Contractors who place masts, cable and equipment where no crane or vehicle can go need a heavy-lift electric hexacopter. It carries a slung load, shows the drop point by day and thermal camera, and takes position and heading from RTK satellite signals. It works from rough ground.

We build each aircraft to one customer's order, often with another radio or camera, so units and damaged pieces must come off singly. We have the usual workshop of a small aircraft-fittings firm: welding, printing, sheet work, turning, milling, wiring and board assembly. Suppliers cover castings, mouldings, composites, extrusions, springs, coatings and electronics.

| Target or limit | Value |
|---|---|
| Slung payload | 50 kg |
| Opposite rotor axes apart | 2600 mm |
| Mass ready to fly; at take-off | 77 kg; 130 kg |
| Battery voltage, for customers' chargers | 66.6 V |
| Power in loaded hover | 18 kW |
| Loaded hover, a fifth of the charge left | 12 min |
| Full thrust over take-off weight | 1.7 |
| Any one rotor stopped | stays in control to land |
| Load standing under the aircraft | 600 mm wide, 650 mm high |
| Packed, in a trailer bay | 1800 x 1800 mm, 1600 mm high |
| Landing at full mass | 3 g |
| Setting up | one person, no tools; nothing heavy may drop |
| Rotor power | remote stop that bypasses the flight controller; no single broken control wire cuts it in flight |
| Weather | -10 to 40 °C, light rain |
| Output | 60 a year |
| Selling price with batteries | about €60,000 |

## Design

## Loads at 131.5 kg

The pieces add up to an estimated 76.6 kg and the leads to 2.2 kg, over the allowance. With the load that is 128.8 kg; I size for 131.5 kg, or 1290 N.

- Hover: 1290 / 6 = 215 N a rotor.
- Full thrust: 422 N a rotor.
- Landing at 3 g: 3 x 1290 / 4 = 967 N a leg.

## Choices that set the layout

| Choice | Taken | What loses |
|---|---|---|
| Packing | arms fold down, 625 mm from the centre | Folded sideways, thrust bends the joint across an upright pin instead of pressing it shut; at a right angle the motors also need a bay about 1900 mm square. Folded down at the hub's edge, the side arms hang through the side battery boxes, which reach 455 mm out. |
| Rotor directions | clockwise from above: one side rotor, the rear one next to it, and the front one opposite that | Alternating directions can't hold heading after any one rotor stops. |
| Batteries | two packs in the centre, one on each pair of legs | Four abreast are 480 mm wide. Their box would be deeper than the 232 mm between front and rear legs, and at its top the legs leave 406 mm across. |
| Tubes | carbon, 4.7 kg | The same tubes in 7075 weigh 8.5 kg. |
| Plates | 7075 sheet | Carbon plate cut to drawing saves about 1.4 kg (estimate) but costs more; the price decides. |

Folded, the aircraft takes about 1590 x 1455 mm and stands 1370 mm high.

## Rotors and motors

Neighbouring axes are 1300 mm apart. A 1245 mm propeller leaves 55 mm between discs; a larger one would eat into that gap.

| Axis | Needs | Has |
|---|---|---|
| Rotor, hover | 13 N m at 2040 rpm | 14.3 N m continuous |
| Rotor, full thrust | 25 N m at 2850 rpm | 25 N m peak; 25 / 0.168 = 149 A from a 150 A controller |
| Arm fold | 25 N m, outer arm's weight | 40 N m brake |
| Blade pivot | under 1 N m, blade's weight | 1.6 N m washer friction |

The motors drive directly. The lower 6002 bearing takes the 422 N thrust against a static rating near 2.8 kN. Each blade pulls 4.2 kN on a 10 mm shoulder screw in double shear: 4200 / 157 = 27 MPa.

## Arms and their roots

The arm tube is 50 mm outside with a 1.5 mm wall. Its weakest loaded section is the antenna hole 297 mm out: 422 N x 1.003 m = 423 N m, about 185 MPa on the net section before the hole's own stress rise. The laminate takes about 570 MPa in compression. How far the hole lowers that has to be tested.

Each root lies in two clamp halves between hub plates 65 mm apart, middle to middle. Two 8 mm dowels pass the moment to the plates: 422 x 1.132 / 0.065 = 7.3 kN. The bolts hold the halves shut on the tube.

## A fold that thrust closes

The pin lies 38 mm under the tube's axis, so thrust presses the joint faces together. The pin carries at least 422 x 0.672 / 0.065 = 4.4 kN. The latch on top carries no thrust. It holds the outer arm's weight, 25 / 0.073 = 340 N, or about 1 kN in a 3 g landing. A finger screw locks it and draws in its 12 degree wedge.

Hardened shoes rub on bronze flanges and hold the arm at any angle. The nut is set to 40 N m at a friction of 0.2: it is tightened until raising a level arm takes (25 + 40) / 0.675 = 96 N at the motor. If friction drops to 0.15, that leaves 40 x 0.15 / 0.2 = 30 N m; a setting of 32 N m would leave 24, and a level arm would sink slowly. The wear has to be tested.

## Legs tall enough for the load

The sling eye's lowest edge is 756 mm above ground. Legs splayed 22.5 degrees leave 768 mm between them at 650 mm height.

At 3 g, a leg bends at the cross rod with 967 N x 0.323 m = 312 N m, or 315 MPa in a 28 x 24 mm tube. A skid, 20 mm outside with a 4 mm wall, sees 967 x 0.1375 = 133 N m, or 195 MPa, if its rubber sleeve bears at mid-length. Landing on the skid's tip raises that to about 353 MPa. A 2 mm wall would save 0.2 kg, but there it would see 353 x (20^4 - 12^4) / (20^4 - 16^4) = 520 MPa, too near 570.

## Pieces and processes at 60 a year

| Pieces | Material | Process and what it asks |
|---|---|---|
| Arm, leg, skid, rod, camera tubes | carbon fibre | stock tube, cut and drilled; fittings take plain round ends |
| Hub, pod, shelf and box plates | 7075 | cut flat, 1 to 3 mm; the upper hub plate is pocketed from below so the deck stays closed |
| Fold sleeves, latch levers, leg sockets, propeller hubs | 7075 | milled; inside corners carry a cutter's radius |
| Motor bases | 7075 | turned, then milled |
| Root clamps, saddles, rack nodes, rails, hangers, payload beam | 6061 | milled; bores open at an end |
| Motor bells | 6061 | turned, then milled |
| Motor shafts, brake shoes | 420 stainless | turned, hardened, ground |
| Hinge bushes | phosphor bronze | turned |
| Canopy | ASA | vacuum-formed; one-sided tool, 3 degree draft |
| Cable guides, 720 a year | PA6 | moulded; 1 degree draft each way from the post |
| Busbar case, pack keys | PA12 | printed in nylon powder; no tool |
| Busbars | copper | cut, tapped, tinned |

Bought in: motor windings and magnets, controllers, blades, packs, gimbal camera, flight controller, RTK receiver, radio, converters, bearings, springs and fasteners.

## Batteries, leads and the stop

Twelve minutes at 270 A with a fifth left needs 67.5 Ah. Three 22 Ah packs give 66, so there are four, of 18 Ah, which give 72. Each holds 18 x 3.7 x 4 = 266 Wh less than one of 22 Ah, which weighs 8.8 kg; at 200 Wh/kg that saves 1.3 kg and leaves 7.5 kg (estimate). Full thrust draws 6 x 130 = 780 A; the four give 4 x 325 = 1300 A for 10 s.

Pack leads rise to two busbars between the hub plates. From there a fused pair of 8 AWG wires runs inside each arm, with slack in waves beyond the fold. The pair is twisted under the masts to keep its field off the compass. The wires in the arms weigh 12 x 1.2 x 0.11 = 1.6 kg and all other leads about 0.6 kg.

The arming switch feeds an enable line. If that line breaks in flight, a pack stays closed while it delivers current. The radio's stop line opens all four packs directly. Two centre packs feed separate avionics supplies.

RTK antennas on the two side arms stand 594 mm apart and give heading.

## Building it and taking it apart

1. Join payload beam, cross rods, hangers, shelf and nodes; slide in the legs; add rails, sockets and skids.
2. Build the boxes on them.
3. Fit the hub with its root bolts slack.
4. Plug in each finished arm, slide it home and tighten.
5. Fit electronics, camera, canopy, propellers and packs.

An arm comes out in the reverse order; its plug is reached under the hatch. Packs slide out behind doors with thumb screws. Of the tubes, only the camera's booms come off singly, though the brief asks it of all: arm tubes are bonded to sleeves, rods to nodes, legs and skids to tees. Those joints must be made to unbolt.

## Check against the brief

| Target | Verdict |
|---|---|
| 50 kg payload | to be tested; hover uses 1290 / 1428 = 90% of continuous thrust |
| 2600 mm | met: 2 x 1300 mm |
| 77 kg; 130 kg | missed: 76.6 + 2.2 = 78.8 kg ready to fly, estimated; mostly fittings and bought units. With the load, 128.8 kg is under 130 only by estimate; the aircraft has to be weighed. Packs of 22 Ah would add 4 x 1.3 = 5.2 kg; the 18 Ah pack has to be weighed. Another 78.8 - 77 = 1.8 kg must go, and carbon plates would save only about 1.4 of it, so fittings must get lighter too |
| 66.6 V | met: 18 x 3.7 V |
| 18 kW | to be tested; 270 A x 66.6 V = 18.0 kW, no margin |
| 12 min | to be tested; 72 x 0.8 x 60 / 270 = 12.8 min |
| Thrust 1.7 | to be tested; 2532 / 1290 = 1.96 |
| One rotor stopped | missed for either front rotor; to be tested for the others; with a rear rotor stopped, another needs at least 387 of its 422 N. That and the 323 N below exceed the 238 N a motor holds continuously, so its heating until touchdown must be worked out. Without a front rotor, the flight controller must idle the opposite one, give up heading and land the aircraft turning on the other four, at 1290 / 4 = 323 N each; if tests show that it can't under load, the load must hang on a hook that the pilot can release first, over ground kept clear, which leaves 78.8 x 9.81 / 4 = 193 N each |
| Load 600 x 650 mm | met: 768 mm between the legs at 650 mm height, 756 mm under the eye |
| Trailer bay | met: 1590 x 1455 x 1370 mm of 1800 x 1800 x 1600, blades folded inward along the arms |
| 3 g landing | missed on rough ground, to be tested on level; a skid's tip is the weak place. On rough ground two legs may take it all: 2 x 315 = 630 MPa in a leg and 2 x 353 = 706 MPa at a tip, both over 570, so legs and skids must get stronger |
| One person, no tools, no drop | to be tested; every field fastening turns by hand, and brake wear must be watched |
| Stop and broken wire | to be tested; using the stop in flight drops the aircraft, so its button, on the pilot's transmitter, lies under a cover that has to be lifted first |
| Weather | to be tested; gasket under the canopy, sealed packs and plugs; flight time at -10 °C and motor heat at 40 °C are open too |
| RTK and camera | to be tested; bought units |
| 60 a year | to be tested; the processes suit it, with one moulding tool and one forming tool |
| €60,000 | not costed; bought units and workshop hours must be priced before release; served by sheet plates, stock tube and the formed canopy |

The model that follows has neither the landing without a front rotor nor the last 1.8 kg of savings, nor stronger legs and skids, nor tubes that all come off singly. All four hold up its release.

design.py (build123d, millimetres) builds the pieces and their assembly, and ends with product, the parts list, where each made piece names the folder of its shop programs. Its other words: bodies: what moves as one, the first standing still; joins: how the copies of a body hold; joints: a tree, each at 0 in the pose drawn; stops: copies that meet at the end of a range; springs: their two ends; cables: drawn only; order: each copy with the way it comes from, and how far; show: about six seconds of the product at work; carries: the load of its use; yearly: how many are made in a year; spec: the ratings, loads, sizes and flows of such a product; drives: what moves each axis; tools: tool points with their payload; balances: it walks, flies, swims or balances. Part 1 of 4:

FILE: design.py
"""Heavy-lift hexacopter: six arms that fold down, folding propellers, three battery boxes and a ball camera."""

import functools
import math

from build123d import *


# Airframe. Heights on hub and arms count from the plane of the arms.
ARMS, ARM_HEIGHT, ROTOR_R = 6, 1240, 1300
CLOCKWISE = (0, 1, 4)  # arms count anticlockwise from the one along +x
CARBON, CARBON_DENSITY = "carbon fibre", 1.55  # the tubes; g/cm3
PLATE_ALLOY = "aluminium 7075-T6"
TUBE_D, TUBE_WALL = 50, 1.5
TUBE_PLAY, PLUG_PLAY, BOND = 0.15, 0.3, 0.06  # over a tube, in a tube's bore, and between machined faces that are bonded
DOWEL_PRESS, DOWEL_PLAY = 0.02, 0.05  # reamed under and over an m6 dowel
LEAD_IN, HEAD_FILLET, SLIT, SLIT_SAW, SPOT_FACE_D = 0.5, 0.5, 1.5, 50, 7.5
PITCH = {3: 0.5, 4: 0.7, 5: 0.8, 6: 1, 8: 1.25, 12: 0.75}
CLEAR = {3: 3.4, 4: 4.5, 5: 5.5, 6: 6.6}
PILOT_D, PRINT_PLAY = 2.2, 0.4  # for a 2.9 tapping screw, and round a plastic piece or what it holds

# Hub
PLATE_T, HUB_GAP = 3, 62
DECK, KEEL = HUB_GAP / 2 + PLATE_T, -HUB_GAP / 2 - PLATE_T
HATCH_TOP = DECK + PLATE_T
PLATE_INSET, HATCH_D, HATCH_OPENING, HATCH_SCREW_R = 8, 204, 180, 96
CLAMP_R, CLAMP_PITCH, CLAMP_RIB, CLAMP_WEB, CLAMP_W, CLAMP_BOLT_Y, CLAMP_GAP = 168, 42, 14, 4, 78, 31.5, 1
CLAMP_L = 2 * CLAMP_PITCH + CLAMP_RIB
FIELD_CORNER, FIELD_LANE, FIELD_HALF, CLAMP_FIELD = 6.5, CLAMP_W / 2 + 2, 68, (CLAMP_PITCH - CLAMP_RIB, 44)
DECK_SKIN, DECK_RIB, DECK_POCKETS = 1, 4, ((127, 167), (177, 224))  # from radius to radius
KEEL_SPOKE, KEEL_RING, KEEL_WINDOW, NOSE_WINDOW = 24, (73, 102), (130, 165), (172, 213)
TUBE_ROOT, ROOT_SEAT_D, ROOT_DOWEL_D, ROOT_DOWEL_L = 96, TUBE_D + TUBE_PLAY, 8, 70
POST_W, POST_L, POST_SCREW, POST_THREADS, POST_SIDE_Y, POST_REAR_X = 10, 20, 13, (9, 7), 42, 50

# Canopy
CANOPY_PLAN = [(91, -249), (169, -202), (250, -54)]
SKIRT_Z, EAVE_Z, EAVE_R, DRAFT, BEVEL, CANOPY_CORNER = -33, 60, 8, 3, 40, 12
CANOPY_WALL, NOTCH_W, NOTCH_Z, GASKET_W = 2.1, 66, -3, 3.5
ROOF_EDGE = 270
ROOF = [  # y, then across: crest, valley, ridge, shoulder crease, edge
    (-262, 71, (82, 70), (87, 71), (112, 68), 55),
    (-225, 85, (83, 83), (90, 85), (122, 79), 60),
    (-120, 116, (89, 103), (108, 109), (152, 94), 70),
    (0, 130, (92, 113), (116, 122), (168, 102), 72),
    (120, 122, (83, 114), (109, 118), (160, 101), 70),
    (225, 94, (67, 93), (87, 94), (128, 84), 60),
    (262, 79, (60, 78), (78, 79), (114, 72), 55),
]

# Fold, from the middle of its joint face
FOLD_R, SLEEVE_L, SLEEVE_D, SLEEVE_FLAT, SLEEVE_BOLT_X = 628, 74, 55, 27, 64
INNER_STOP, OUTER_STOP, SLEEVE_WAY, BLEND = 20, 12, 42, 8.5
HINGE_X, HINGE_Z, KNUCKLE_R, FORK_W, FORK_HEEL = -3, -38, 10, 34, -50
TONGUE_W, TONGUE_TOP, INNER_COLLAR, OUTER_COLLAR = 15, -29, 17, 18
FORK_ROOF, FORK_DEPTH, LAND_TOP, GUSSET_KNEE, GUSSET_END = -25.8, 8, -43, (11, -46.5), -30
BUSH_D, BUSH_L, BUSH_PRESS, BUSH_FLANGE_T, BUSH_MOUTH, FORK_PLAY = 12, 7, 0.03, 1.5, 0.3, 0.2
SHOE_T, SHOE_HUB_D, SHOE_HUB_L, SHOE_FLAT_W, SHOE_PLAY, SHOE_RELIEF = 2.5, 13, 6.2, 17, 0.04, (1, 0.3)
HINGE_D, HINGE_L, HINGE_SPRING = 10, 40, (10.5, 23, 2.5, 2.68)  # ISO 7379; DIN 6796: bore, outside, thickness, fitted height
LATCH_X, KEEPER_X, LATCH_Z, LATCH_PIN_D, EAR_R, EARS_W, RIB_TOP = 34, -7, 35, 6, 7, 22, 29
LEVER_W, LEVER_PLAY, LEVER_NOSE, LEVER_TOP, TAIL_X, TAIL_ZS = 14, 0.4, -19, 46, 58.5, (34, 44)
WEDGE, TAKE_UP, TOOTH_Z, TOE_GAP = 12, 1.5, 30, 1.2
LOCK_X, LOCK_L, LOCK_HEAD, LOCK_TURNS = 52.5, 18, (16, 5), 5
SPRING_X, SPRING_D, SPRING_WIRE, SPRING_SEAT, SPRING_FITTED, SPRING_FREE = 44, 6.5, 1.1, 27, 15, 18.5
GUIDE_BORE, GUIDE_L, GUIDE_POST_D, GUIDE_DRAFT = 35.5, 72, 9, 1

# Pod, from the rotor's axis
TUBE_TIP, PLUG_D, PLUG_T, PLUG_L = 68, 52, 6, 12
POD_Z, POD_T, POD_W, POD_TAIL, POD_TAIL_W = 27, 1.5, 72, -192, 56
MOUNT_L, MOUNT_SCREW, SADDLE_Z, CAP_TOP, CAP_BOTTOM, CAP_BEVEL, CAP_SEAT = 88, (33, 30), 12, -4, -32, 13, -19
CAP_POCKET, CAP_POCKET_X, CAP_POCKET_Z = (24, 6.5, 3), 14, -13
MOUNT_RIB, CAP_WINDOW, SADDLE_WINDOW, POD_DOWEL_D = 10, (30, 46), (24, 62), 4
BRACKET_X, BRACKET_TOP_L, BRACKET_FOOT_L, BRACKET_DROP, BRACKET_SLOT_X = -145, 70, 43, 3, 8
ESC_SCREW, ESC_THREAD_L, CABLE_HOLE_D, POD_BUSH_L, POD_BUSH_WALL = (27, 23.5), 9, 25, 10, 1.2
ESC_X, ESC_SIZE, ESC_CAP, PHASE_NECK, PHASE_GRIP = -137, (106, 54, 16), (32, 36, 23), 5, (11, 30, 16)
PHASE_NOSE, PHASE_PITCH, PHASE_Z = (8, 24, 7), 8, 5
ESC_END = ESC_X + ESC_SIZE[0] / 2

# Motor, from its foot
MOTOR_Z = POD_Z + POD_T
MOTOR_D, FOOT_D, FOOT_T, RING_Z, BELL_Z, BELL_TOP, BOSS_D, BOSS_TOP = 124, 112, 8, 9, 48, 56, 46, 65
STATOR_D, STATOR_BORE, STATOR_Z, STATOR_H, COIL_END, SLOTS, KEY_W, KEY_DEPTH = 114, 64, 12, 32, 3, 36, 10, 3
RING_BORE, MAGNETS, AIR_GAP, BELL_T, SPIGOT_L = 120, 40, 0.6, 3.5, 4
BEARING, BEARING_ZS, BEARING_BOSS_D, BEARING_STEP_D = (15, 32, 9), (7, 42.5), 42, 28  # 6002 with two lip seals
TIGHT_SEAT_R, FREE_SEAT_R = (BEARING[1] - 0.02) / 2, (BEARING[1] + 0.02) / 2  # N6 below, G6 above
TIGHT_JOURNAL_R, FREE_JOURNAL_R = (BEARING[0] + 0.01) / 2, (BEARING[0] - 0.02) / 2  # k6 above, g6 below
SPACER_D, SPACER_BORE, SPACER_L, WAVE_SPRING, SHAFT_SHORT = 19, 15.1, BEARING_ZS[1] - BEARING_ZS[0] - BEARING[2], (26.6, 31.6, 2), 0.3
SHAFT_SEAT_D, SHAFT_HEAD_D, SHAFT_HEAD_T, SHAFT_PRESS, RETAINER = 18, 22, 3, 0.04, (20, 4)
FOOT_VENT, FOOT_VENT_R, LEAD_NOTCH, COOLING_HOLES, COOLING_D, COOLING_R = (34, 14), 45, (22, 38), 8, 9, 26
BELL_VENTS, BELL_VENT_W, PROP_SCREW = 12, 14, 12

# Propeller, from the top of the bell's boss
PIVOT_X, PROP_W, PROP_FOOT_T, PROP_TOP_T, PROP_END_R, PROP_BLOCK_L, PROP_CORNER, PROP_PORT_D = 57.5, 40, 10, 5, 16, 77, 3, 10
ROOT_T, ROOT_R, ROOT_L, WASHER_D, WASHER_T = 14, 18, 30, 30, 0.5
PROP_WINDOW, PROP_WINDOW_X = (14, 28), 27
PIVOT_D, PIVOT_L, PIVOT_SPRING = 10, 25, (11.2, 22.5, 0.6, 0.95)  # ISO 7379; DIN 2093: bore, outside, thickness, fitted height
SHIM_T, SHIM_LIFT, SPRING_WELL_D = 0.5, 0.2, 23
SHIM_Z = PROP_FOOT_T + SHIM_LIFT
BLADE_Z = SHIM_Z + SHIM_T + WASHER_T + ROOT_T / 2
PROP_GRIP = BLADE_Z + ROOT_T / 2 + WASHER_T
SPRING_WELL_Z, PIVOT_FLOOR = SHIM_Z - PIVOT_SPRING[3], PROP_GRIP + PROP_TOP_T - PIVOT_L
BLADE = [  # from the pivot: station, leading edge, trailing edge, height, thickness, pitch angle
    (29, 17.5, -17.5, 0, 13, 0), (50, 21, -27, 0, 12, 9), (80, 27, -50, 0, 10, 17), (130, 33, -48, 1, 9, 17), (220, 35, -41, 2, 8, 14),
    (320, 33, -32, 2, 6, 12), (420, 27, -24, 1, 5, 10), (500, 18, -19, 0, 4, 9), (542, 8, -18, -1, 3, 8), (565, -4, -21, -2, 2, 8),
]

# Antenna posts
ANTENNA_R, ANTENNA_ARMS, COMPASS_ARM, RING_D, RING_W, ANTENNA_Z = 297, (0, 3, 4), 5, 56, 14, 35
MAST_D, MAST_TOP, WHIP_D, WHIP_TOP, COMPASS_TOP = 30, 62, 24, 110, 69
STEM_D, STEM_L, STEM_FLAT, STEM_SCREW_Z, RING_SCREW_Z, RING_EARS_W, RING_PAD_W = 8, 13, 3.5, 31, -30, 12, 18
MAST_ARMS = (*ANTENNA_ARMS, COMPASS_ARM)
REAR_ARMS = tuple(k for k in range(ARMS) if k not in MAST_ARMS)

# Landing gear. Places on a leg count up from the skid's axis.
SPLAY, SKID_X, LEG_Y, LEG_D, LEG_L = 22.5, 661, 130, 28, 1250
LEG_WALL, SKID_WALL, ROD_WALL = 2, 4, 1.5
SKID_D, SKID_L, SKID_SLEEVE_D, SKID_SLEEVE_L, TEE_L, TEE_TOP = 20, 810, 35, 225, 50, 13
TEE_SPIGOT_L, TEE_PIN_V, CROSS_PIN_D = 36, 33, 4
SKID_Z = SKID_SLEEVE_D / 2
SIN, COS = math.sin(math.radians(SPLAY)), math.cos(math.radians(SPLAY))
LEG_TOP = (ARM_HEIGHT + KEEL - SKID_Z) / COS
SOCKET_W, SOCKET_D, SOCKET_FLATS, SOCKET_L, SOCKET_BOLT_V = 40, 36, 34, 68, -50
SOCKET_SCREWS = [(x, y) for x in (-8, 14) for y in (-13, 13)]
SOCKET_FLOOR = TEE_TOP + LEG_L - LEG_TOP
LEG_TOP_X = SKID_X - LEG_TOP * SIN

# Rack
ROD_Z, ROD_L, SHELF_RISE, SHELF_T = 798, 616, 43, 2.5
ROD_V = (ROD_Z - SKID_Z) / COS
ROD_END_X = SKID_X - ROD_V * SIN
NODE_D, NODE_ENDS, NODE_SPIGOT_L, NODE_LUG, NODE_LUG_T = 35, (-6, 62), 28, 56, 9
NODE_EARS, NODE_SCREW_U, NODE_SCREW_VS, NODE_SHELF_SCREW, ROD_PIN_IN = (14, 27), 21.5, (3, 26), (48, 7), 16
NODE_SHOULDER = ROD_END_X - ROD_L / 2
SHELF_Z, SHELF_HALF, SHELF_GUSSET_X, SHELF_ARM_W, SHELF_END = ROD_Z + SHELF_RISE, (134, 202), 171, 28, ROD_END_X - 40
SCALLOP_XS, SCALLOP_DEPTH = (52, 118), 10
SHELF_WINDOW, SHELF_WINDOW_Y = (100, 88), 52
HANGER_X, HANGER_T, HANGER_D, HANGER_TOP, HANGER_SCREW = 40, 8, 38, 26, 13
BEAM_T, BEAM_H, BEAM_WINDOW, BEAM_WINDOW_X, BEAM_PIN_L, SHACKLE_D, SHACKLE_DROP = 10, 28, (80, 12), 70, 36, 16, 26
NOSE_FRONT, NOSE_BACK, NOSE_FACE, NOSE_TOP, GUARD_SIZE, GUARD_Z, GUARD_SCREW_ZS = -66, 6, -30, 125, (88, 130), 60, (72, 112)
BOX_W, BOX_DEPTH, BOX_T, CENTRE_H, BAY_H, BAY_U, BAY_V = 263, 241, 1, 242, 141, 20, 1066
DOOR_T, BAY_WALL_T = 1.5, 1.5  # the plates that the packs bend
BAR, BAR_WALL_Y, BAR_LID_Y, BAR_THREAD_L, HANGER_THREAD_L = 10, 80, 100, 11, 9
BAR_X = BOX_W / 2 - BOX_T - BAR / 2
PORT_D, PORT_X, VENT, VENT_XS, VENT_Z, CENTRE_PORT_Z, BAY_PORT_Z = 38, 88, (28, 8), (53, 83, 113), 30, 110, 112
LID_HOLE_D, LID_HOLE_XS, LID_HOLE_Y, MESH_PITCH, END_VENT_PITCH = 10, (0, 62, 94), 104, (48, 46), 22
RAIL_V, RAIL_T, RAIL_BAR, RAIL_RING_D, RAIL_EAR, RAIL_SCREW_Y, RAIL_PINCH_Y = 96, 12, 10, 36, (101, 8), 69, 107
PACK_SIZE, PACK_SOCKET, PACK_PLUG, PLUG_GRIP, PLUG_DEPTH, PLUG_SLACK = (120, 220, 240), (40, 58), (14, 28, 56), (18, 32, 20), 12, 0.2
STOP_RAIL, SOCKET_CAP, PACK_BUTTON_D, PACK_GRIP_Z = (240, 20, 10, 2), (18, 32, 1.2), 12, 185
PACK_X, PACK_Y = PACK_SIZE[0] / 2 + 0.1, STOP_RAIL[2] + (PACK_SIZE[1] - BOX_DEPTH) / 2
PAD_SIZE, PACK_KEY, PACK_KEY_PLAY, PACK_KEY_TAPER, PACK_KEY_SCREW = (230, 15, 13), (10, 160, 8), 0.5, (3, 15), 60
DOOR_STUD, DOOR_STUD_HEAD, DOOR_LIFT, FERRULE_D, THUMB_HEAD = (5.5, 2), (8.5, 2.4), 10, 6.5, (16, 7)  # DIN 923 M4 below, captive screws above

# Camera
BOOM_X, BOOM_D, BOOM_WALL, BOOM_DROP, BOOM_YS, BOOM_HUB_YS = 27, 16, 1, 16, (-469, -149), (-160, -225)
BOOM_CLAMP, BOOM_SCREW_X, BOOM_CLAMP_Y = (92, 10, 11), 41, 42
CAMERA_Y, CAMERA_Z, MOUNT_SIZE, MOUNT_T = -412, -178, (110, 114), 2
BALL_D, PAN_D, PAN_ZS, YOKE_R, YOKE_H, CAMERA_TILT = 88, 36, (48, 86), 50, 20, 20
LENS, THERMAL, WINDOW_DEPTH = (29, 18), (36, 26, -29), 38  # sizes, then degrees over the line of sight
DAMPER_D, DAMPER_H, GIMBAL_PLATE, GIMBAL_SCREW = 10, 12, (64, 5), 26
BOOM_Z = KEEL - BOOM_DROP
MOUNT_Z = BOOM_Z - BOOM_DROP - MOUNT_T

# Electrics
BUS_T, MINUS_Z, PLUS_Z, PLUS_R, MINUS_RS = 4, -15, -2, 32, (30, 54)
PLUS_LEAD_R, PLUS_FEED_R, LINK_R, MINUS_SCREW_R, MINUS_FEED_R = 12, 27, 26, 40, 50
LINK_PITCH, LINK_BLADE, LINK_BODY = 30, (41, 12, 1.5), (16, 12, 8)  # MIDI fuse
TERMINAL_FLATS, TERMINAL_L, TERMINAL_STUD, TAB_W, TAB_T, TAG_T = 10, 14, 13, 10, 2, 0.8
CASE_R, CASE_WALL, CASE_FLOOR, CASE_RIM, CASE_TOP, CASE_LIP, CASE_BOSS_D, CASE_BOSS_R, PEDESTAL_R = 64, 3, 2.5, 6, 15, 4, 9, 60.5, 21
SOCKET_SIZE, PLUG_LENGTH, PLUG_ENTRY, POLE_PITCH = (14, 11, 22), 14, 8, 12
SOCKET_Z = CASE_RIM - SOCKET_SIZE[2] / 2
DECK_HOLE_D, DECK_HOLE_R, LEAD_HOLE_D, FUSE_D, FUSE_RS = 22, 76, 12, 9, (37, 68)
POWER_D, PACK_LEAD_D, PHASE_D, SIGNAL_D, FEED_D, COAX_D = 6.5, 8.5, 5, 3.5, 2.5, 2
TWIST_R, TWIST_PITCH, TWISTS, TWIST_Z = 140, 60, 6, -8
BOARD_SIZE, BOARD_CORNER, BOARD_T, BOARD_SCREW, BOARD_POST = (130, 110), 4, 1.6, (59, 49), 10
TRAY_T, TRAY_SCREW, TRAY_POST = 3, (75, 42), 35
TRAY_Z = HATCH_TOP + TRAY_POST + DAMPER_H
MODULE_R, MODULE_EAR, FEED_HOLE_R, FEED_HOLE_D = 172, 5, 116, 14
SWITCH_Y, SWITCH_D, SWITCH_L = 190, 12, 18
CONVERTER, RECEIVER, RADIO, AUTOPILOT = (60, 40, 18), (60, 44, 16), (60, 50, 18), (80, 50, 22)
CONVERTER_ANGLES, RECEIVER_ANGLE, RADIO_ANGLE = (30, 150, 270), 90, 210
STANDBY_ANGLES, BUS_FEED_ANGLES = CONVERTER_ANGLES[:2], CONVERTER_ANGLES[2:]
FEED_ANGLES = (*CONVERTER_ANGLES, 90)
DRIVE_SOCKET_R = 46
BOARD_SOCKETS = {
    "supply A": (52, 22), "supply B": (-52, 22), "receiver": (0, 48), "switch": (46, 38), "radio": (-52, -24), "compass": (52, -24),
    "throttles": (0, -48), "autopilot A": (0, -38), "autopilot B": (40, -48), "pack 1": (16, 48), "pack 2": (-16, 48), "pack 3": (30, 48), "pack 4": (-30, 48)}


def four(x, y):
    return [(a * x, b * y) for a in (-1, 1) for b in (-1, 1)]


def polar(r, angle):
    return r * math.cos(math.radians(angle)), r * math.sin(math.radians(angle))


def mirrored(half):
    """Closes the corners of a right half with those of the left."""
    return [*half, *[(-c[0], *c[1:]) for c in half[::-1] if c[0]]]


def inset(corners, distance):
    """The corners of an anticlockwise polygon whose sides have moved in."""
    moved = []
    for a, b, c in zip(corners[-1:] + corners[:-1], corners, corners[1:] + corners[:1]):
        n, m = ((Vector(q) - Vector(p)).normalized().rotate(Axis.Z, 90) for p, q in ((a, b), (b, c)))
        point = Vector(b) + (n + m) * (distance / (1 + n.dot(m)))
        moved.append((point.X, point.Y))
    return moved


def blend(sketch, radius, *points):
    """Rounds the corners of a sketch that lie nearest to the points."""
    fillet([sketch.vertices().sort_by_distance((*p, 0))[0] for p in points], radius)


def outline(*corners):
    """A polygon; a corner (x, y, r) is rounded."""
    with BuildSketch() as sketch:
        Polygon(*[c[:2] for c in corners], align=None)
        for c in corners:
            if len(c) > 2:
                blend(sketch, c[2], c[:2])
    return sketch.sketch


def span(x0, x1, y0, y1):
    return outline((x0, y0), (x1, y0), (x1, y1), (x0, y1))


def turned(*corners):
    """A half section (r, z) revolved about z."""
    with BuildPart() as part:
        with BuildSketch(Plane.XZ):
            add(outline(*corners))
        revolve(axis=Axis.Z)
    return part.part


def tapped(d, depth):
    """A blind thread down from z = 0, with its core hole and the drill's point."""
    core, floor = (d - PITCH[d]) / 2, -depth - 2 * PITCH[d]
    return turned((0, 0), (0, floor - core * math.tan(math.radians(20))), (core, floor), (core, -depth), (d / 2, -depth), (d / 2, 0))


def seat(d, depth, far=False):
    """A bore down from z = 0 with a lead-in; far: at its other end too."""
    r = d / 2
    end = [(r + LEAD_IN, -depth), (r, LEAD_IN - depth)] if far else [(r, -depth)]
    return turned((0, 0), (0, -depth), *end, (r, -LEAD_IN), (r + LEAD_IN, 0))


def facing(point, way):
    """The place at a point whose z axis runs that way."""
    return Plane(point, z_dir=way).location


def tube(d, wall, length):
    with BuildPart() as part:
        with BuildSketch():
            Circle(d / 2)
            Circle(d / 2 - wall, mode=Mode.SUBTRACT)
        extrude(amount=length)
    return part.part


# ---------------------------------------------------------------- hub

HUB_PLAN = mirrored(CANOPY_PLAN + [(x, -y) for x, y in CANOPY_PLAN[::-1]])
ARM_ANGLES = [360 / ARMS * k for k in range(ARMS)]
FIELD_ANGLES, NOSE_ANGLE = [a + 180 / ARMS for a in ARM_ANGLES], 270
SKIRT_INSIDE = -SKIRT_Z * math.tan(math.radians(DRAFT)) + CANOPY_WALL / math.cos(math.radians(DRAFT))
POSTS = [Rot(0, 0, a) * Pos(CANOPY_PLAN[2][0] - SKIRT_INSIDE, s * POST_SIDE_Y) for a in (0, 180) for s in (-1, 1)]
POSTS += [Rot(0, 0, 90) * Pos(-CANOPY_PLAN[0][1] - SKIRT_INSIDE, s * POST_REAR_X) for s in (-1, 1)]
CANOPY_SCREW = Rot(0, 90 - DRAFT, 0)
CLAMPS = [Rot(0, 0, a) * Pos(CLAMP_R, 0) for a in ARM_ANGLES]
ROOT_BOLTS = [clamp * Pos(x, y) for clamp in CLAMPS for x, y in four(CLAMP_PITCH, CLAMP_BOLT_Y)]
ROOT_DOWELS = [tuple((clamp * Pos(0, s * CLAMP_BOLT_Y)).position)[:2] for clamp in CLAMPS for s in (-1, 1)]
HATCH_SCREWS = [polar(HATCH_SCREW_R, a) for a in ARM_ANGLES]
POST_SCREWS = [p * Pos(-POST_SCREW, 0) for p in POSTS]
LEG_SCREWS = [Rot(0, 0, a) * Pos(LEG_TOP_X + x, s * LEG_Y + y) for a in (0, 180) for s in (-1, 1) for x, y in SOCKET_SCREWS]
BOOM_SCREWS = [(s * BOOM_SCREW_X, y) for y in BOOM_HUB_YS for s in (-1, 1)]
MODULES = [Rot(0, 0, a) * Pos(MODULE_R, 0) * Rot(0, 0, -90) for a in (*CONVERTER_ANGLES, RECEIVER_ANGLE, RADIO_ANGLE)]
MODULE_SCREWS = [m * Pos(s * (CONVERTER[0] / 2 + MODULE_EAR), 0) for m in MODULES for s in (-1, 1)]
DECK_THREADS = [(p.position.X, p.position.Y) for p in MODULE_SCREWS] + HATCH_SCREWS
HATCH_THREADS = four(*BOARD_SCREW) + four(*TRAY_SCREW)
CASE_SCREWS = [polar(CASE_BOSS_R, a + 90) for a in ARM_ANGLES[::2]]
PLUS_LEADS = [polar(PLUS_LEAD_R, a) for a in (45, 135, 315, 225)]
MINUS_LEADS = [polar(MINUS_SCREW_R, a) for a in (30, 150, 330, 210)]
FEED_HOLES = [polar(FEED_HOLE_R, a) for a in FEED_ANGLES]


def canopy_body(wall, bottom):
    """The canopy's solid form, so far inside its skin."""
    draft, bevel, rise = math.radians(DRAFT), math.radians(BEVEL), 60
    eave = EAVE_Z - wall * (math.tan((bevel - draft) / 2) * math.cos(draft) + math.sin(draft))
    lean = lambda z: (z - SKIRT_Z) * math.tan(draft) + wall / math.cos(draft)
    with BuildPart() as part:
        for z, step in ((bottom, lean(bottom)), (eave, lean(eave)), (eave + rise, lean(eave) + rise * math.tan(bevel)), (eave + 2 * rise, lean(eave) + 2 * rise * math.tan(bevel))):
            with BuildSketch(Plane.XY.offset(z)) as plan:
                Polygon(*inset(HUB_PLAN, step), align=None)
                fillet(plan.vertices(), CANOPY_CORNER - wall)
        loft(ruled=True)
        fillet(part.edges().filter_by_position(Axis.Z, eave - 0.01, eave + 0.01).filter_by(Plane.XY), EAVE_R - wall)
        for y, crest, valley, ridge, shoulder, edge in ROOF:
            with BuildSketch(Plane.XZ.offset(-y)):
                Polygon(*inset(mirrored([(ROOF_EDGE, bottom - 20), (ROOF_EDGE, edge), shoulder, ridge, valley, (0, crest)]), wall), align=None)
        loft(mode=Mode.INTERSECT)
    return part.part


def make_canopy():
    with BuildPart() as part:
        add(canopy_body(0, SKIRT_Z))
        add(canopy_body(CANOPY_WALL, SKIRT_Z - 5), mode=Mode.SUBTRACT)
        for angle in ARM_ANGLES:
            with BuildSketch(Plane.YZ.rotated((0, 0, angle)).offset(CLAMP_R)):
                with Locations((0, NOTCH_Z)):
                    Circle(NOTCH_W / 2)
                add(span(-NOTCH_W / 2, NOTCH_W / 2, 2 * SKIRT_Z, NOTCH_Z))
            extrude(amount=CLAMP_R, mode=Mode.SUBTRACT)
        with Locations(*[p * CANOPY_SCREW for p in POSTS]):
            Cylinder(CLEAR[3] / 2, 4 * CANOPY_WALL, mode=Mode.SUBTRACT)
    return part.part


def hub_rim(more=0):
    return outline(*[(x, y, CANOPY_CORNER + more) for x, y in inset(HUB_PLAN, PLATE_INSET - more)])


def hub_plate():
    """What both hub plates share."""
    with BuildSketch() as sketch:
        add(hub_rim())
        with Locations(*ROOT_BOLTS):
            Circle(CLEAR[5] / 2, mode=Mode.SUBTRACT)
        with Locations(*POST_SCREWS):
            Circle(CLEAR[4] / 2, mode=Mode.SUBTRACT)
    return sketch.sketch


def field(near, far, lane=FIELD_LANE, rib=0):
    """The room between two arms, along +x from one radius to another. It keeps a lane from each arm's axis; a rib parts it in two."""
    cos, sin = polar(1, 180 / ARMS)
    with BuildSketch() as sketch:
        half = [(r, (r * sin - lane) / cos) for r in (near, far)]
        Polygon(*[(x, -y) for x, y in half], *half[::-1], align=None)
        add(span(near, far, -FIELD_HALF, FIELD_HALF), mode=Mode.INTERSECT)
        if rib:
            add(span(near, far, -rib / 2, rib / 2), mode=Mode.SUBTRACT)
        fillet(sketch.vertices(), FIELD_CORNER)
    return sketch.sketch


def clamp_fields():
    """The rooms between the ribs of the root clamps."""
    with BuildSketch() as sketch:
        with Locations(*[clamp * Pos(s * CLAMP_PITCH / 2, 0) for clamp in CLAMPS for s in (-1, 1)]):
            RectangleRounded(*CLAMP_FIELD, FIELD_CORNER)
    return sketch.sketch


def make_lower_plate():
    """Windows lighten and drain it. It stays whole round the legs' sockets, and under the busbars' case and the arms' plugs."""
    with BuildPart() as part:
        with BuildSketch():
            add(hub_plate())
            add(clamp_fields(), mode=Mode.SUBTRACT)
            for window, angles in (
                (field(*KEEL_RING, KEEL_SPOKE / 2), FIELD_ANGLES), (field(*KEEL_WINDOW), [a for a in FIELD_ANGLES if a != NOSE_ANGLE]), (field(*NOSE_WINDOW), [NOSE_ANGLE]),
            ):
                with Locations(*[Rot(0, 0, a) for a in angles]):
                    add(window, mode=Mode.SUBTRACT)
            for places, d in (
                (CLAMPS, CLEAR[5]), (LEG_SCREWS, CLEAR[6]), (BOOM_SCREWS, CLEAR[3]), (CASE_SCREWS, CLEAR[3]),
                ([(0, SWITCH_Y)], SWITCH_D + 0.2), (FEED_HOLES, FEED_HOLE_D), (PLUS_LEADS + MINUS_LEADS, LEAD_HOLE_D),
            ):
                with Locations(*places):
                    Circle(d / 2, mode=Mode.SUBTRACT)
        extrude(amount=PLATE_T)
        with Locations(*[(x, y, PLATE_T) for x, y in ROOT_DOWELS]):
            add(seat(ROOT_DOWEL_D + DOWEL_PLAY, PLATE_T), mode=Mode.SUBTRACT)
    return part.part


def make_upper_plate():
    """Pocketed from below, so that the deck stays shut. It keeps its thickness at its rim, threads and dowels, and on the clamps' ribs."""
    with BuildPart() as part:
        with BuildSketch():
            add(hub_plate())
            Circle(HATCH_OPENING / 2, mode=Mode.SUBTRACT)
            with Locations(*FEED_HOLES):
                Circle(FEED_HOLE_D / 2, mode=Mode.SUBTRACT)
        extrude(amount=PLATE_T)
        with BuildSketch():
            add(clamp_fields())
            for radii in DECK_POCKETS:
                pocket = field(*radii, rib=DECK_RIB)
                with PolarLocations(0, ARMS, FIELD_ANGLES[0]):
                    add(pocket)
        extrude(amount=PLATE_T - DECK_SKIN, mode=Mode.SUBTRACT)
        with Locations(*DECK_THREADS):
            Hole(3 / 2)
        with Locations(*[facing((x, y, 0), (0, 0, -1)) for x, y in ROOT_DOWELS]):
            add(seat(ROOT_DOWEL_D + DOWEL_PLAY, PLATE_T), mode=Mode.SUBTRACT)
    return part.part


def make_hatch():
    """Carries the board and the tray. Lifted aside, it opens the busbars' case and the arms' plugs to a hand."""
    with BuildPart() as part:
        with BuildSketch():
            Circle(HATCH_D / 2)
            with PolarLocations(DECK_HOLE_R, ARMS):
                Circle(DECK_HOLE_D / 2, mode=Mode.SUBTRACT)
            with Locations(*HATCH_SCREWS):
                Circle(CLEAR[3] / 2, mode=Mode.SUBTRACT)
        extrude(amount=PLATE_T)
        with Locations(*HATCH_THREADS):
            Hole(3 / 2)
    return part.part


def make_root_clamp():
    """The lower half of an arm's clamp: three ribs between two webs. Its dowels hand the arm's 500 N m to the hub plates as 7.7 kN of shear.
    One dowel is pressed into each half on the bench and slides, dry, in the other half and the plates. With the bolts slack, the seat passes a tube
    that is 0.15 over size. The bolts then draw the halves together across their gap, and the upper plate goes onto the posts only after that.
    The screw in the middle rib keeps the arm from turning."""
    with BuildPart() as part:
        with BuildSketch(Plane.YZ):
            add(outline(*mirrored([(CLAMP_W / 2, -HUB_GAP / 2, 1), (CLAMP_W / 2, -CLAMP_GAP / 2, 1), (TUBE_D / 2 + 1, -CLAMP_GAP / 2), (TUBE_D / 2 - 1, -2.5)])))
            Circle(ROOT_SEAT_D / 2, mode=Mode.SUBTRACT)
        extrude(amount=CLAMP_L / 2, both=True)
        with BuildSketch():
            with GridLocations(CLAMP_PITCH, 0, 2, 1):
                RectangleRounded(CLAMP_PITCH - CLAMP_RIB, CLAMP_W - 2 * CLAMP_WEB, 5.5)
        extrude(amount=-HUB_GAP, mode=Mode.SUBTRACT)
        with Locations(*four(CLAMP_PITCH, CLAMP_BOLT_Y)):
            Hole(CLEAR[5] / 2)
        for side, fit in ((-1, -DOWEL_PRESS), (1, DOWEL_PLAY)):
            with Locations((0, side * CLAMP_BOLT_Y, -CLAMP_GAP / 2)):
                add(seat(ROOT_DOWEL_D + fit, (HUB_GAP - CLAMP_GAP) / 2, far=True), mode=Mode.SUBTRACT)
        with Locations(facing((CLAMP_L / 2, 0, 0), (1, 0, 0))):
            add(seat(ROOT_SEAT_D, 2 * LEAD_IN), mode=Mode.SUBTRACT)
        Hole(5 / 2)
    return part.part


def make_hub_post():
    """Spaces the plates at their rim, and takes a canopy screw in its leaning face."""
    half, lean = HUB_GAP / 2, HUB_GAP / 2 * math.tan(math.radians(DRAFT))
    with BuildPart() as part:
        with BuildSketch(Plane.XZ):
            add(outline((-POST_L, -half, 1), (lean, -half, 1), (-lean, half, 1), (-POST_L, half, 1)))
        extrude(amount=POST_W / 2, both=True)
        with Locations(*[facing((-POST_SCREW, 0, s * half), (0, 0, s)) for s in (-1, 1)]):
            add(tapped(4, POST_THREADS[0]), mode=Mode.SUBTRACT)
        with Locations(CANOPY_SCREW):
            add(tapped(3, POST_THREADS[1]), mode=Mode.SUBTRACT)
    return part.part


# ---------------------------------------------------------------- arm and fold

LAND_X = HINGE_X + HINGE_Z + SLEEVE_FLAT
SHOE_Y = TONGUE_W / 2 + BUSH_FLANGE_T
SHOE_END = SHOE_Y + SHOE_T + SHOE_HUB_L
HINGE_HEAD_Y = SHOE_END + 2 * HINGE_SPRING[3]  # over two washers, rim to rim; the shoulder ends 0.8 short of the nut
INNER_TUBE_L = FOLD_R - INNER_STOP - TUBE_ROOT
OUTER_TUBE_L = ROTOR_R + TUBE_TIP - FOLD_R - OUTER_STOP
# Holes in the tubes, which lie along z: place, diameter, and the walls that they pass (-1 is the top of the arm)
REAR_TUBE_HOLES = [(CLAMP_R - TUBE_ROOT, 5.2, (1,)), (FOLD_R - SLEEVE_BOLT_X - TUBE_ROOT, CLEAR[5], (-1, 1))]
INNER_TUBE_HOLES = [*REAR_TUBE_HOLES, (ANTENNA_R - TUBE_ROOT, STEM_D + 0.2, (-1,))]
OUTER_TUBE_HOLES = [(SLEEVE_BOLT_X - OUTER_STOP, CLEAR[5], (-1, 1)), (OUTER_TUBE_L - TUBE_TIP + BRACKET_X, CABLE_HOLE_D, (-1,)), (OUTER_TUBE_L - TUBE_TIP, POD_DOWEL_D + 0.2, (1,))]


def drilled_tube(d, wall, length, holes):
    with BuildPart() as part:
        add(tube(d, wall, length))
        for z, hole, sides in holes:
            for side in sides:
                with BuildSketch(Plane((0, 0, z), z_dir=(side, 0, 0))):
                    Circle(hole / 2)
                extrude(amount=d, mode=Mode.SUBTRACT)
    return part.part


def make_inner_tube():
    return drilled_tube(TUBE_D, TUBE_WALL, INNER_TUBE_L, INNER_TUBE_HOLES)


def make_rear_tube():
    """The inner tube of an arm without a mast."""
    return drilled_tube(TUBE_D, TUBE_WALL, INNER_TUBE_L, REAR_TUBE_HOLES)


def make_outer_tube():
    return drilled_tube(TUBE_D, TUBE_WALL, OUTER_TUBE_L, OUTER_TUBE_HOLES)


def sleeve_section(rib=False, foot=0):
    """A sleeve seen along the arm: round with two flats, a rib for the latch and a foot for the hinge."""
    r = SLEEVE_D / 2
    with BuildSketch() as sketch:
        Circle(r)
        Rectangle(2 * SLEEVE_D, 2 * SLEEVE_FLAT, mode=Mode.INTERSECT)
        for half, reach in ((EARS_W / 2, rib * (LATCH_Z + EAR_R)), (FORK_W / 2, foot)):
            if reach:
                add(span(-half, half, *sorted((0, reach))))
                blend(sketch, BLEND, *[(s * half, math.copysign(math.sqrt(r * r - half * half), reach)) for s in (-1, 1)])
    return sketch.sketch


def make_inner_sleeve():
    """Carries the hinge's tongue below and the keeper pin's ears above."""
    low, nose, half = HINGE_Z - KNUCKLE_R, HINGE_X + KNUCKLE_R, TONGUE_W / 2
    with BuildPart() as part:
        with BuildSketch(Plane.YZ):
            add(sleeve_section())
        extrude(amount=-SLEEVE_L)
        with BuildSketch(Plane.YZ):
            add(sleeve_section(True))
        extrude(amount=KEEPER_X - EAR_R)
        with BuildSketch(Plane.YZ) as collar:
            add(sleeve_section(False, -SLEEVE_FLAT))
            add(span(-half, half, low, 0))
            blend(collar, 2.6, (-half, -SLEEVE_FLAT), (half, -SLEEVE_FLAT))
        extrude(amount=-INNER_COLLAR)
        with BuildSketch(Plane.YZ):
            add(span(-half, half, low, TONGUE_TOP))
        extrude(amount=nose)
        with BuildSketch(Plane.XZ):
            add(span(-INNER_COLLAR, nose, low, HINGE_Z))
            add(span(-INNER_COLLAR, 0, LATCH_Z, LATCH_Z + EAR_R))
            with Locations((HINGE_X - (INNER_COLLAR + HINGE_X - KNUCKLE_R) / 2, HINGE_Z)):
                SlotOverall(INNER_COLLAR + nose, 2 * KNUCKLE_R, mode=Mode.SUBTRACT)
            with Locations((KEEPER_X, LATCH_Z)):
                Circle(EAR_R, mode=Mode.SUBTRACT)
        extrude(amount=FORK_W, both=True, mode=Mode.SUBTRACT)
        with BuildSketch(Plane.XZ) as relief:
            add(span(0, SLEEVE_D, HINGE_Z, 0))
            with Locations((HINGE_X, HINGE_Z)):
                Circle(KNUCKLE_R, mode=Mode.SUBTRACT)
            blend(relief, 4.5, (0, TONGUE_TOP))
        extrude(amount=FORK_W, both=True, mode=Mode.SUBTRACT)
        with Locations((0, 0, SLEEVE_FLAT)):
            Box(SLEEVE_L, LEVER_W + LEVER_PLAY, SLEEVE_D, align=(Align.CENTER, Align.CENTER, Align.MIN), mode=Mode.SUBTRACT)
        with Locations(facing((-SLEEVE_L, 0, 0), (-1, 0, 0))):
            add(seat(TUBE_D + TUBE_PLAY, SLEEVE_L - INNER_STOP), mode=Mode.SUBTRACT)
        with Locations(facing((0, 0, 0), (1, 0, 0))):
            add(seat(SLEEVE_WAY, INNER_STOP), mode=Mode.SUBTRACT)
        for x, z, d, width in ((HINGE_X, HINGE_Z, BUSH_D, TONGUE_W), (KEEPER_X, LATCH_Z, LATCH_PIN_D - DOWEL_PRESS, EARS_W)):
            with Locations(facing((x, width / 2, z), (0, 1, 0))):
                add(seat(d, width, far=True), mode=Mode.SUBTRACT)
        with Locations((-SLEEVE_BOLT_X, 0)):
            Hole(CLEAR[5] / 2)
    return part.part


def make_outer_sleeve():
    """Carries the latch on a rib, and the hinge's fork. The brake's shoes slide in its cheeks and bear on the wall behind them.
    The brake holds the arm wherever it is let go, so only a hand brings the fork's land against the inner sleeve: 100 N on the pod make 60 MPa there."""
    low, nose, gap = FORK_HEEL, HINGE_X - KNUCKLE_R, SHOE_Y + SHOE_T + FORK_PLAY / 2
    top = LATCH_Z + EAR_R
    with BuildPart() as part:
        for length, section in ((SLEEVE_L, sleeve_section()), (TAIL_X, sleeve_section(True)), (OUTER_COLLAR, sleeve_section(True, low))):
            with BuildSketch(Plane.YZ):
                add(section)
            extrude(amount=length)
        with BuildSketch(Plane.XZ):
            add(outline((LAND_X, LAND_TOP), (LAND_X, low), (0, low), (0, HINGE_Z + KNUCKLE_R), (HINGE_X, HINGE_Z + KNUCKLE_R), (HINGE_X, HINGE_Z), (nose, HINGE_Z)))
            with Locations((HINGE_X, HINGE_Z)):
                Circle(KNUCKLE_R)
        extrude(amount=FORK_W / 2, both=True)
        with BuildSketch(Plane.XZ) as trim:
            add(span(-SLEEVE_D, TAIL_X + 1, RIB_TOP, top + 1))
            add(span(LATCH_X - EAR_R, LATCH_X + EAR_R, RIB_TOP, LATCH_Z), mode=Mode.SUBTRACT)
            with Locations((LATCH_X, LATCH_Z)):
                Circle(EAR_R, mode=Mode.SUBTRACT)
            blend(trim, 4.1, (LATCH_X - EAR_R, RIB_TOP), (LATCH_X + EAR_R, RIB_TOP))
            add(outline((0, low), (OUTER_COLLAR, low), (OUTER_COLLAR, GUSSET_END), GUSSET_KNEE))
        extrude(amount=FORK_W, both=True, mode=Mode.SUBTRACT)
        with BuildSketch(Plane.YZ.offset(LAND_X)):
            add(outline(*mirrored([(gap, 2 * low), (gap, FORK_ROOF, 2.1)])))
        extrude(amount=FORK_DEPTH - LAND_X, mode=Mode.SUBTRACT)
        with Locations((LATCH_X, 0, RIB_TOP)):
            Box(SLEEVE_D, LEVER_W + LEVER_PLAY, SLEEVE_D, align=(Align.CENTER, Align.CENTER, Align.MIN), mode=Mode.SUBTRACT)
        with Locations(facing((SLEEVE_L, 0, 0), (1, 0, 0))):
            add(seat(TUBE_D + TUBE_PLAY, SLEEVE_L - OUTER_STOP), mode=Mode.SUBTRACT)
        with Locations(facing((0, 0, 0), (-1, 0, 0))):
            add(seat(SLEEVE_WAY, OUTER_STOP), mode=Mode.SUBTRACT)
        for x, z, d, width in ((HINGE_X, HINGE_Z, SHOE_HUB_D, FORK_W), (LATCH_X, LATCH_Z, LATCH_PIN_D - DOWEL_PRESS, EARS_W)):
            with Locations(facing((x, width / 2, z), (0, 1, 0))):
                add(seat(d, width), mode=Mode.SUBTRACT)
        with Locations((SLEEVE_BOLT_X, 0)):
            Hole(CLEAR[5] / 2)
        with Locations((SPRING_X, 0, SPRING_SEAT)):
            Cylinder(SPRING_D / 2 + 0.25, SPRING_FITTED, align=(Align.CENTER, Align.CENTER, Align.MIN), mode=Mode.SUBTRACT)
    return part.part


BUSH_R, SHOE_HUB_R, SHOE_FLAT = (BUSH_D + BUSH_PRESS) / 2, (SHOE_HUB_D - SHOE_PLAY) / 2, FORK_DEPTH - HINGE_X - FORK_PLAY / 2
BUSH_OUTSIDE = [(BUSH_R - 0.3, -BUSH_L), (BUSH_R, LEAD_IN - BUSH_L), (BUSH_R, 0), (KNUCKLE_R - 1.5, 0), (KNUCKLE_R, 0.7), (KNUCKLE_R, BUSH_FLANGE_T)]
SHOE_HUB = [(SHOE_HUB_R - 0.3, SHOE_T + SHOE_HUB_L), (SHOE_HUB_R, SHOE_T + SHOE_HUB_L - LEAD_IN), (SHOE_HUB_R, SHOE_T)]


def make_hinge_bush():
    """Pressed into the tongue. Its flange is the brake's lining, and runs dry."""
    r = HINGE_D / 2
    return turned(*BUSH_OUTSIDE, (r + BUSH_MOUTH, BUSH_FLANGE_T), (r, BUSH_FLANGE_T - BUSH_MOUTH), (r, -BUSH_L))


def make_brake_shoe():
    """One slides in each cheek of the fork, with its hub standing proud and its flat against the fork's wall. Pin, spring washers and nut
    squeeze the two onto the bushes' flanges, and none of that force passes through the fork. The nut is set to 40 N m of friction, against
    the outer arm's 25 N m: 14 kN at a radius of 7.2 and a friction of 0.2. At 0.15 that leaves 30, which still holds a level arm.
    The washers give 0.74, so wear of 0.05 costs a fifteenth."""
    width, depth = SHOE_RELIEF
    with BuildPart() as part:
        with BuildSketch():
            Circle(KNUCKLE_R)
            half = [polar(KNUCKLE_R, 80), (SHOE_FLAT, SHOE_FLAT_W / 2, 0.5)]
            add(outline(*[(x, -y, *r) for x, y, *r in half], *half[::-1]))
        extrude(amount=SHOE_T)
        add(turned((0, SHOE_T), (0, SHOE_HUB[0][1]), *SHOE_HUB))
        with BuildSketch(Plane.XZ):
            with Locations((SHOE_HUB_R - depth + width, SHOE_T + width / 2)):
                SlotOverall(2 * width, width)
        revolve(axis=Axis.Z, mode=Mode.SUBTRACT)
        Hole(HINGE_D / 2, 2 * SHOE_HUB_L)
    return part.part


def make_cable_guide():
    """Lines a sleeve from its joint face inward. The leads slide over its round lip, and its post sheathes the cross bolt, which holds it."""
    r, draft = (SLEEVE_WAY - PRINT_PLAY) / 2, math.tan(math.radians(GUIDE_DRAFT))
    bore = lambda z: GUIDE_BORE / 2 + abs(z - SLEEVE_BOLT_X) * draft
    with BuildPart() as part:
        add(turned((bore(PRINT_PLAY), PRINT_PLAY, 1.5), (r, PRINT_PLAY), (r, GUIDE_L), (bore(GUIDE_L), GUIDE_L, 1.5), (GUIDE_BORE / 2, SLEEVE_BOLT_X)))
        with Locations(facing((0, 0, SLEEVE_BOLT_X), (1, 0, 0))):
            Cylinder(GUIDE_POST_D / 2, GUIDE_BORE + 2)
        with Locations(*[facing((0, 0, SLEEVE_BOLT_X), (side, 0, 0)) for side in (-1, 1)]):
            Cone(CLEAR[5] / 2, CLEAR[5] / 2 + r * draft, r, align=(Align.CENTER, Align.CENTER, Align.MIN), mode=Mode.SUBTRACT)
    return part.part

def make_latch_lever():
    """A hook that rides over the keeper pin as the arm comes up, and that its spring holds down with 0.36 N m. The tooth is square at its tip and a wedge above.
    The lock screw in the tail bears on the sleeve: it drives the wedge down, which draws the joint faces together with 700 N and takes up wear,
    and until it is backed out the tail can't be pressed. While the arm hangs, the toe rests on the sleeve's rib."""
    r, (under, over), belly = LATCH_PIN_D / 2, TAIL_ZS, RIB_TOP + 0.5
    touch_x, touch_z = polar(r, 180 - WEDGE)
    wedge = lambda z: (KEEPER_X + touch_x + (z - LATCH_Z - touch_z) * math.tan(math.radians(WEDGE)), z)
    knee, throat = wedge(LATCH_Z - 1), wedge(LATCH_Z + r + TAKE_UP)
    with BuildPart() as part:
        with BuildSketch(Plane.XZ):
            add(outline(
                (LEVER_NOSE, LATCH_Z + r, 3), (knee[0] - 2.5, TOOTH_Z, 1), (knee[0], TOOTH_Z, 0.5), knee, (*throat, 1.6),
                (0, throat[1], 3.1), (2, RIB_TOP + TOE_GAP, 1), (9, RIB_TOP + TOE_GAP, 1), (13, throat[1], 3.1), (LATCH_X - 8, throat[1], 3.1),
                (LATCH_X - 5, belly, 4), (LATCH_X + 3, belly, 3), (LATCH_X + 6, under, 1.6), (TAIL_X, under), (TAIL_X, over, 1),
                (LATCH_X + 6, over, 4), (LATCH_X, LEVER_TOP, 8), (LEVER_NOSE, LEVER_TOP, 6)))
        extrude(amount=LEVER_W / 2, both=True)
        with Locations(facing((LATCH_X, 0, LATCH_Z), (0, 1, 0))):
            Hole((LATCH_PIN_D + DOWEL_PLAY) / 2)
        with Locations((SPRING_X, 0, SPRING_SEAT)):
            Cylinder(SPRING_D / 2 + 0.25, SPRING_FITTED, align=(Align.CENTER, Align.CENTER, Align.MIN), mode=Mode.SUBTRACT)
        with Locations((LOCK_X, 0, over)):
            Hole(6 / 2, over - RIB_TOP)
    return part.part


def make_latch_spring():
    return tube(SPRING_D, SPRING_WIRE, SPRING_FITTED)


def make_antenna_clamp():
    """A mast's stem passes through it into the tube, and a set screw on the stem's flat fixes the mast's heading."""
    r, ears, pad = RING_D / 2, RING_EARS_W / 2, RING_PAD_W / 2
    with BuildPart() as part:
        with BuildSketch(Plane.YZ) as ring:
            Circle(r)
            add(outline(*mirrored([(pad, 0), (pad, ANTENNA_Z, 1)])))
            add(outline(*mirrored([(ears, RING_SCREW_Z - 4, 1), (ears, 0)])))
            blend(ring, 3.1, (-pad, r - 1), (pad, r - 1))
            blend(ring, 1.6, (-ears, 1 - r), (ears, 1 - r))
        extrude(amount=RING_W / 2, both=True)
        with Locations(facing((RING_W / 2, 0, 0), (1, 0, 0))):
            add(seat(TUBE_D + TUBE_PLAY, RING_W, far=True), mode=Mode.SUBTRACT)
        with Locations((0, 0, ANTENNA_Z)):
            add(seat(STEM_D, ANTENNA_Z), mode=Mode.SUBTRACT)
        with Locations(facing((0, pad, STEM_SCREW_Z), (0, 1, 0))):
            Hole(3 / 2, pad)
        with Locations(facing((0, 0, RING_SCREW_Z), (0, -1, 0))):
            Hole(3 / 2)
            Cylinder(CLEAR[3] / 2, ears, align=(Align.CENTER, Align.CENTER, Align.MIN), mode=Mode.SUBTRACT)
        with Locations((0, 0, -r)):
            Box(RING_D, SLIT, r, mode=Mode.SUBTRACT)
    return part.part


# ---------------------------------------------------------------- pod

ESC_SCREWS = [(BRACKET_X + x, y) for x, y in four(*ESC_SCREW)]


def make_pod_plate():
    """Open under each of the motor's cooling holes."""
    with BuildPart() as part:
        with BuildSketch():
            half = [(POD_TAIL, -POD_TAIL_W / 2, 5), (-MOTOR_D / 2 - 10, -POD_TAIL_W / 2, 20), (-MOUNT_L / 2 - 8, -POD_W / 2, 20), (MOUNT_L / 2, -POD_W / 2, 5)]
            add(outline(*half, *[(x, -y, r) for x, y, r in half[::-1]]))
            with Locations(*four(*MOUNT_SCREW)):
                Circle(CLEAR[5] / 2, mode=Mode.SUBTRACT)
            with Locations(*ESC_SCREWS):
                Circle(CLEAR[3] / 2, mode=Mode.SUBTRACT)
            with Locations((BRACKET_X, 0)):
                Circle(CABLE_HOLE_D / 2, mode=Mode.SUBTRACT)
            with PolarLocations(COOLING_R, COOLING_HOLES, 180 / COOLING_HOLES):
                Circle(COOLING_D / 2 + 0.5, mode=Mode.SUBTRACT)
        extrude(amount=POD_T)
    return part.part


def mount_half(window, *corners):
    """One half of the motor's clamp on the tube, lightened to three ribs."""
    with BuildPart() as part:
        with BuildSketch(Plane.YZ):
            add(outline(*mirrored(corners)))
            Circle(TUBE_D / 2, mode=Mode.SUBTRACT)
        extrude(amount=MOUNT_L / 2, both=True)
        with BuildSketch():
            with GridLocations(window[0] + MOUNT_RIB, 0, 2, 1):
                RectangleRounded(*window, 5.5)
        extrude(amount=TUBE_D, both=True, mode=Mode.SUBTRACT)
        with Locations(*four(*MOUNT_SCREW)):
            Hole(CLEAR[5] / 2)
    return part.part


def make_motor_saddle():
    """Its windows are wider than the tube: the motor draws its air up through them, and drains through them."""
    return mount_half(SADDLE_WINDOW, (POD_W / 2, SADDLE_Z, 1), (POD_W / 2, POD_Z, 1))


def make_motor_cap():
    with BuildPart() as part:
        add(mount_half(CAP_WINDOW, (POD_W / 2 - CAP_BEVEL, CAP_BOTTOM, 4), (POD_W / 2, CAP_BOTTOM + CAP_BEVEL, 4), (POD_W / 2, CAP_TOP, 1)))
        with Locations(*[(x, y, CAP_SEAT) for x, y in four(*MOUNT_SCREW)]):
            Cylinder(10 / 2, TUBE_D, align=(Align.CENTER, Align.CENTER, Align.MAX), mode=Mode.SUBTRACT)
        Hole((POD_DOWEL_D - DOWEL_PRESS) / 2)
        for side in (-1, 1):
            with BuildSketch(Plane.XZ.offset(side * POD_W / 2)):
                with Locations((-CAP_POCKET_X, CAP_POCKET_Z), (CAP_POCKET_X, CAP_POCKET_Z)):
                    SlotOverall(*CAP_POCKET[:2])
            extrude(amount=-side * CAP_POCKET[2], mode=Mode.SUBTRACT)
    return part.part


def make_esc_bracket():
    """Sits on the tube under the controller, and hides the way of its leads."""
    half, low = POD_TAIL_W / 2, -POD_TAIL_W / 2 - BRACKET_DROP
    with BuildPart() as part:
        with BuildSketch(Plane.YZ):
            add(span(-half, half, -BRACKET_DROP, POD_Z))
            with Locations((0, -BRACKET_DROP)):
                Circle(half)
        extrude(amount=BRACKET_TOP_L / 2, both=True)
        with Locations(facing((BRACKET_TOP_L / 2, 0, 0), (1, 0, 0))):
            add(seat(TUBE_D + TUBE_PLAY, BRACKET_TOP_L, far=True), mode=Mode.SUBTRACT)
        with BuildSketch(Plane.XZ):
            add(outline(*mirrored([(BRACKET_FOOT_L / 2, low), (BRACKET_TOP_L / 2, POD_Z - 10), (BRACKET_TOP_L / 2, POD_Z)])))
            with Locations((-BRACKET_SLOT_X, 0), (BRACKET_SLOT_X, 0)):
                SlotOverall(20, 7, rotation=90, mode=Mode.SUBTRACT)
        extrude(amount=POD_W, both=True, mode=Mode.INTERSECT)
        with Locations((0, 0, POD_Z)):
            Hole(CABLE_HOLE_D / 2, POD_Z)
            with Locations(*four(*ESC_SCREW)):
                add(tapped(3, ESC_THREAD_L), mode=Mode.SUBTRACT)
    return part.part


PLUG_R = TUBE_D / 2 - TUBE_WALL - PLUG_PLAY / 2
PLUG_OUTSIDE = [(PLUG_R - LEAD_IN, -PLUG_L), (PLUG_R, LEAD_IN - PLUG_L), (PLUG_R, 0), (PLUG_D / 2, 0), (PLUG_D / 2, PLUG_T - 2), (PLUG_D / 2 - 2, PLUG_T)]
PLUG_INSIDE, PLUG_DRAIN_D = [(PLUG_R - 2, -PLUG_L), (PLUG_R - 2, PLUG_T - 2)], 3


def make_tube_plug():
    return turned(*PLUG_OUTSIDE, (PLUG_DRAIN_D / 2, PLUG_T), (PLUG_DRAIN_D / 2, PLUG_INSIDE[1][1]), *PLUG_INSIDE[::-1])


# ---------------------------------------------------------------- motor

BASE_TOP, STATOR_TOP, STATOR_SEAT_R = BEARING_ZS[1] + BEARING[2], STATOR_Z + STATOR_H, (STATOR_BORE - BOND) / 2
BASE_OUTSIDE = [
    (FOOT_D / 2 - LEAD_IN, 0), (FOOT_D / 2, LEAD_IN), (FOOT_D / 2, FOOT_T), (STATOR_BORE / 2 + 3, FOOT_T), (STATOR_BORE / 2 + 3, STATOR_Z), (STATOR_SEAT_R, STATOR_Z),
    (STATOR_SEAT_R, STATOR_TOP - LEAD_IN), (STATOR_SEAT_R - LEAD_IN, STATOR_TOP), (BEARING_BOSS_D / 2, STATOR_TOP), (BEARING_BOSS_D / 2, BASE_TOP)]
# The lower bearing locates the rotor and takes its thrust: it is pressed into the base, and the retainer clamps its inner ring against the spacer.
# The upper one is pressed onto the shaft and slides in the base, on a wave spring that preloads the pair with 90 N.
BASE_UPPER_SEAT, BASE_LOWER_SEAT = (
    [(r + LEAD_IN, mouth), (r, mouth + way * LEAD_IN), (r, floor), (BEARING_STEP_D / 2, floor)]
    for r, mouth, way, floor in ((FREE_SEAT_R, BASE_TOP, -1, BEARING_ZS[1] - WAVE_SPRING[2]), (TIGHT_SEAT_R, 0, 1, BEARING_ZS[0] + BEARING[2])))
BELL_UNDER, SPIGOT_R = BELL_TOP - BELL_T, (RING_BORE - BOND) / 2
BELL_RIM = [(SPIGOT_R - LEAD_IN, BELL_Z - SPIGOT_L), (SPIGOT_R, BELL_Z - SPIGOT_L + LEAD_IN), (SPIGOT_R, BELL_Z), (MOTOR_D / 2 + 0.5, BELL_Z), (MOTOR_D / 2 + 0.5, BELL_TOP - 2)]
BELL_BACK = [(MOTOR_D / 2 - 1.5, BELL_TOP), (BOSS_D / 2 + 3, BELL_TOP), (BOSS_D / 2, BELL_TOP + 3), (BOSS_D / 2, BOSS_TOP - LEAD_IN), (BOSS_D / 2 - LEAD_IN, BOSS_TOP)]
BELL_INSIDE = [(SPIGOT_R - 2.5, BELL_Z - SPIGOT_L), (SPIGOT_R - 2.5, BELL_UNDER), (SHAFT_SEAT_D / 2, BELL_UNDER), (SHAFT_SEAT_D / 2, BOSS_TOP - LEAD_IN), (SHAFT_SEAT_D / 2 + LEAD_IN, BOSS_TOP)]
SHAFT_FOOT = BEARING_ZS[0] + SHAFT_SHORT
SHAFT_PROFILE = [
    (FREE_JOURNAL_R - LEAD_IN, SHAFT_FOOT), (FREE_JOURNAL_R, SHAFT_FOOT + LEAD_IN), (FREE_JOURNAL_R, BEARING_ZS[1] - 1),
    (TIGHT_JOURNAL_R, BEARING_ZS[1]), (TIGHT_JOURNAL_R, BASE_TOP), (SHAFT_SEAT_D / 2 - 0.3, BASE_TOP),
    ((SHAFT_SEAT_D + SHAFT_PRESS) / 2, BELL_UNDER), ((SHAFT_SEAT_D + SHAFT_PRESS) / 2, BOSS_TOP, HEAD_FILLET), (SHAFT_HEAD_D / 2 - 0.02, BOSS_TOP),
    (SHAFT_HEAD_D / 2 - 0.02, BOSS_TOP + SHAFT_HEAD_T - LEAD_IN), (SHAFT_HEAD_D / 2 - 0.02 - LEAD_IN, BOSS_TOP + SHAFT_HEAD_T)]
SHAFT_THREAD_L, RETAINER_SINK = 14, 11.2  # ISO 10642 M5
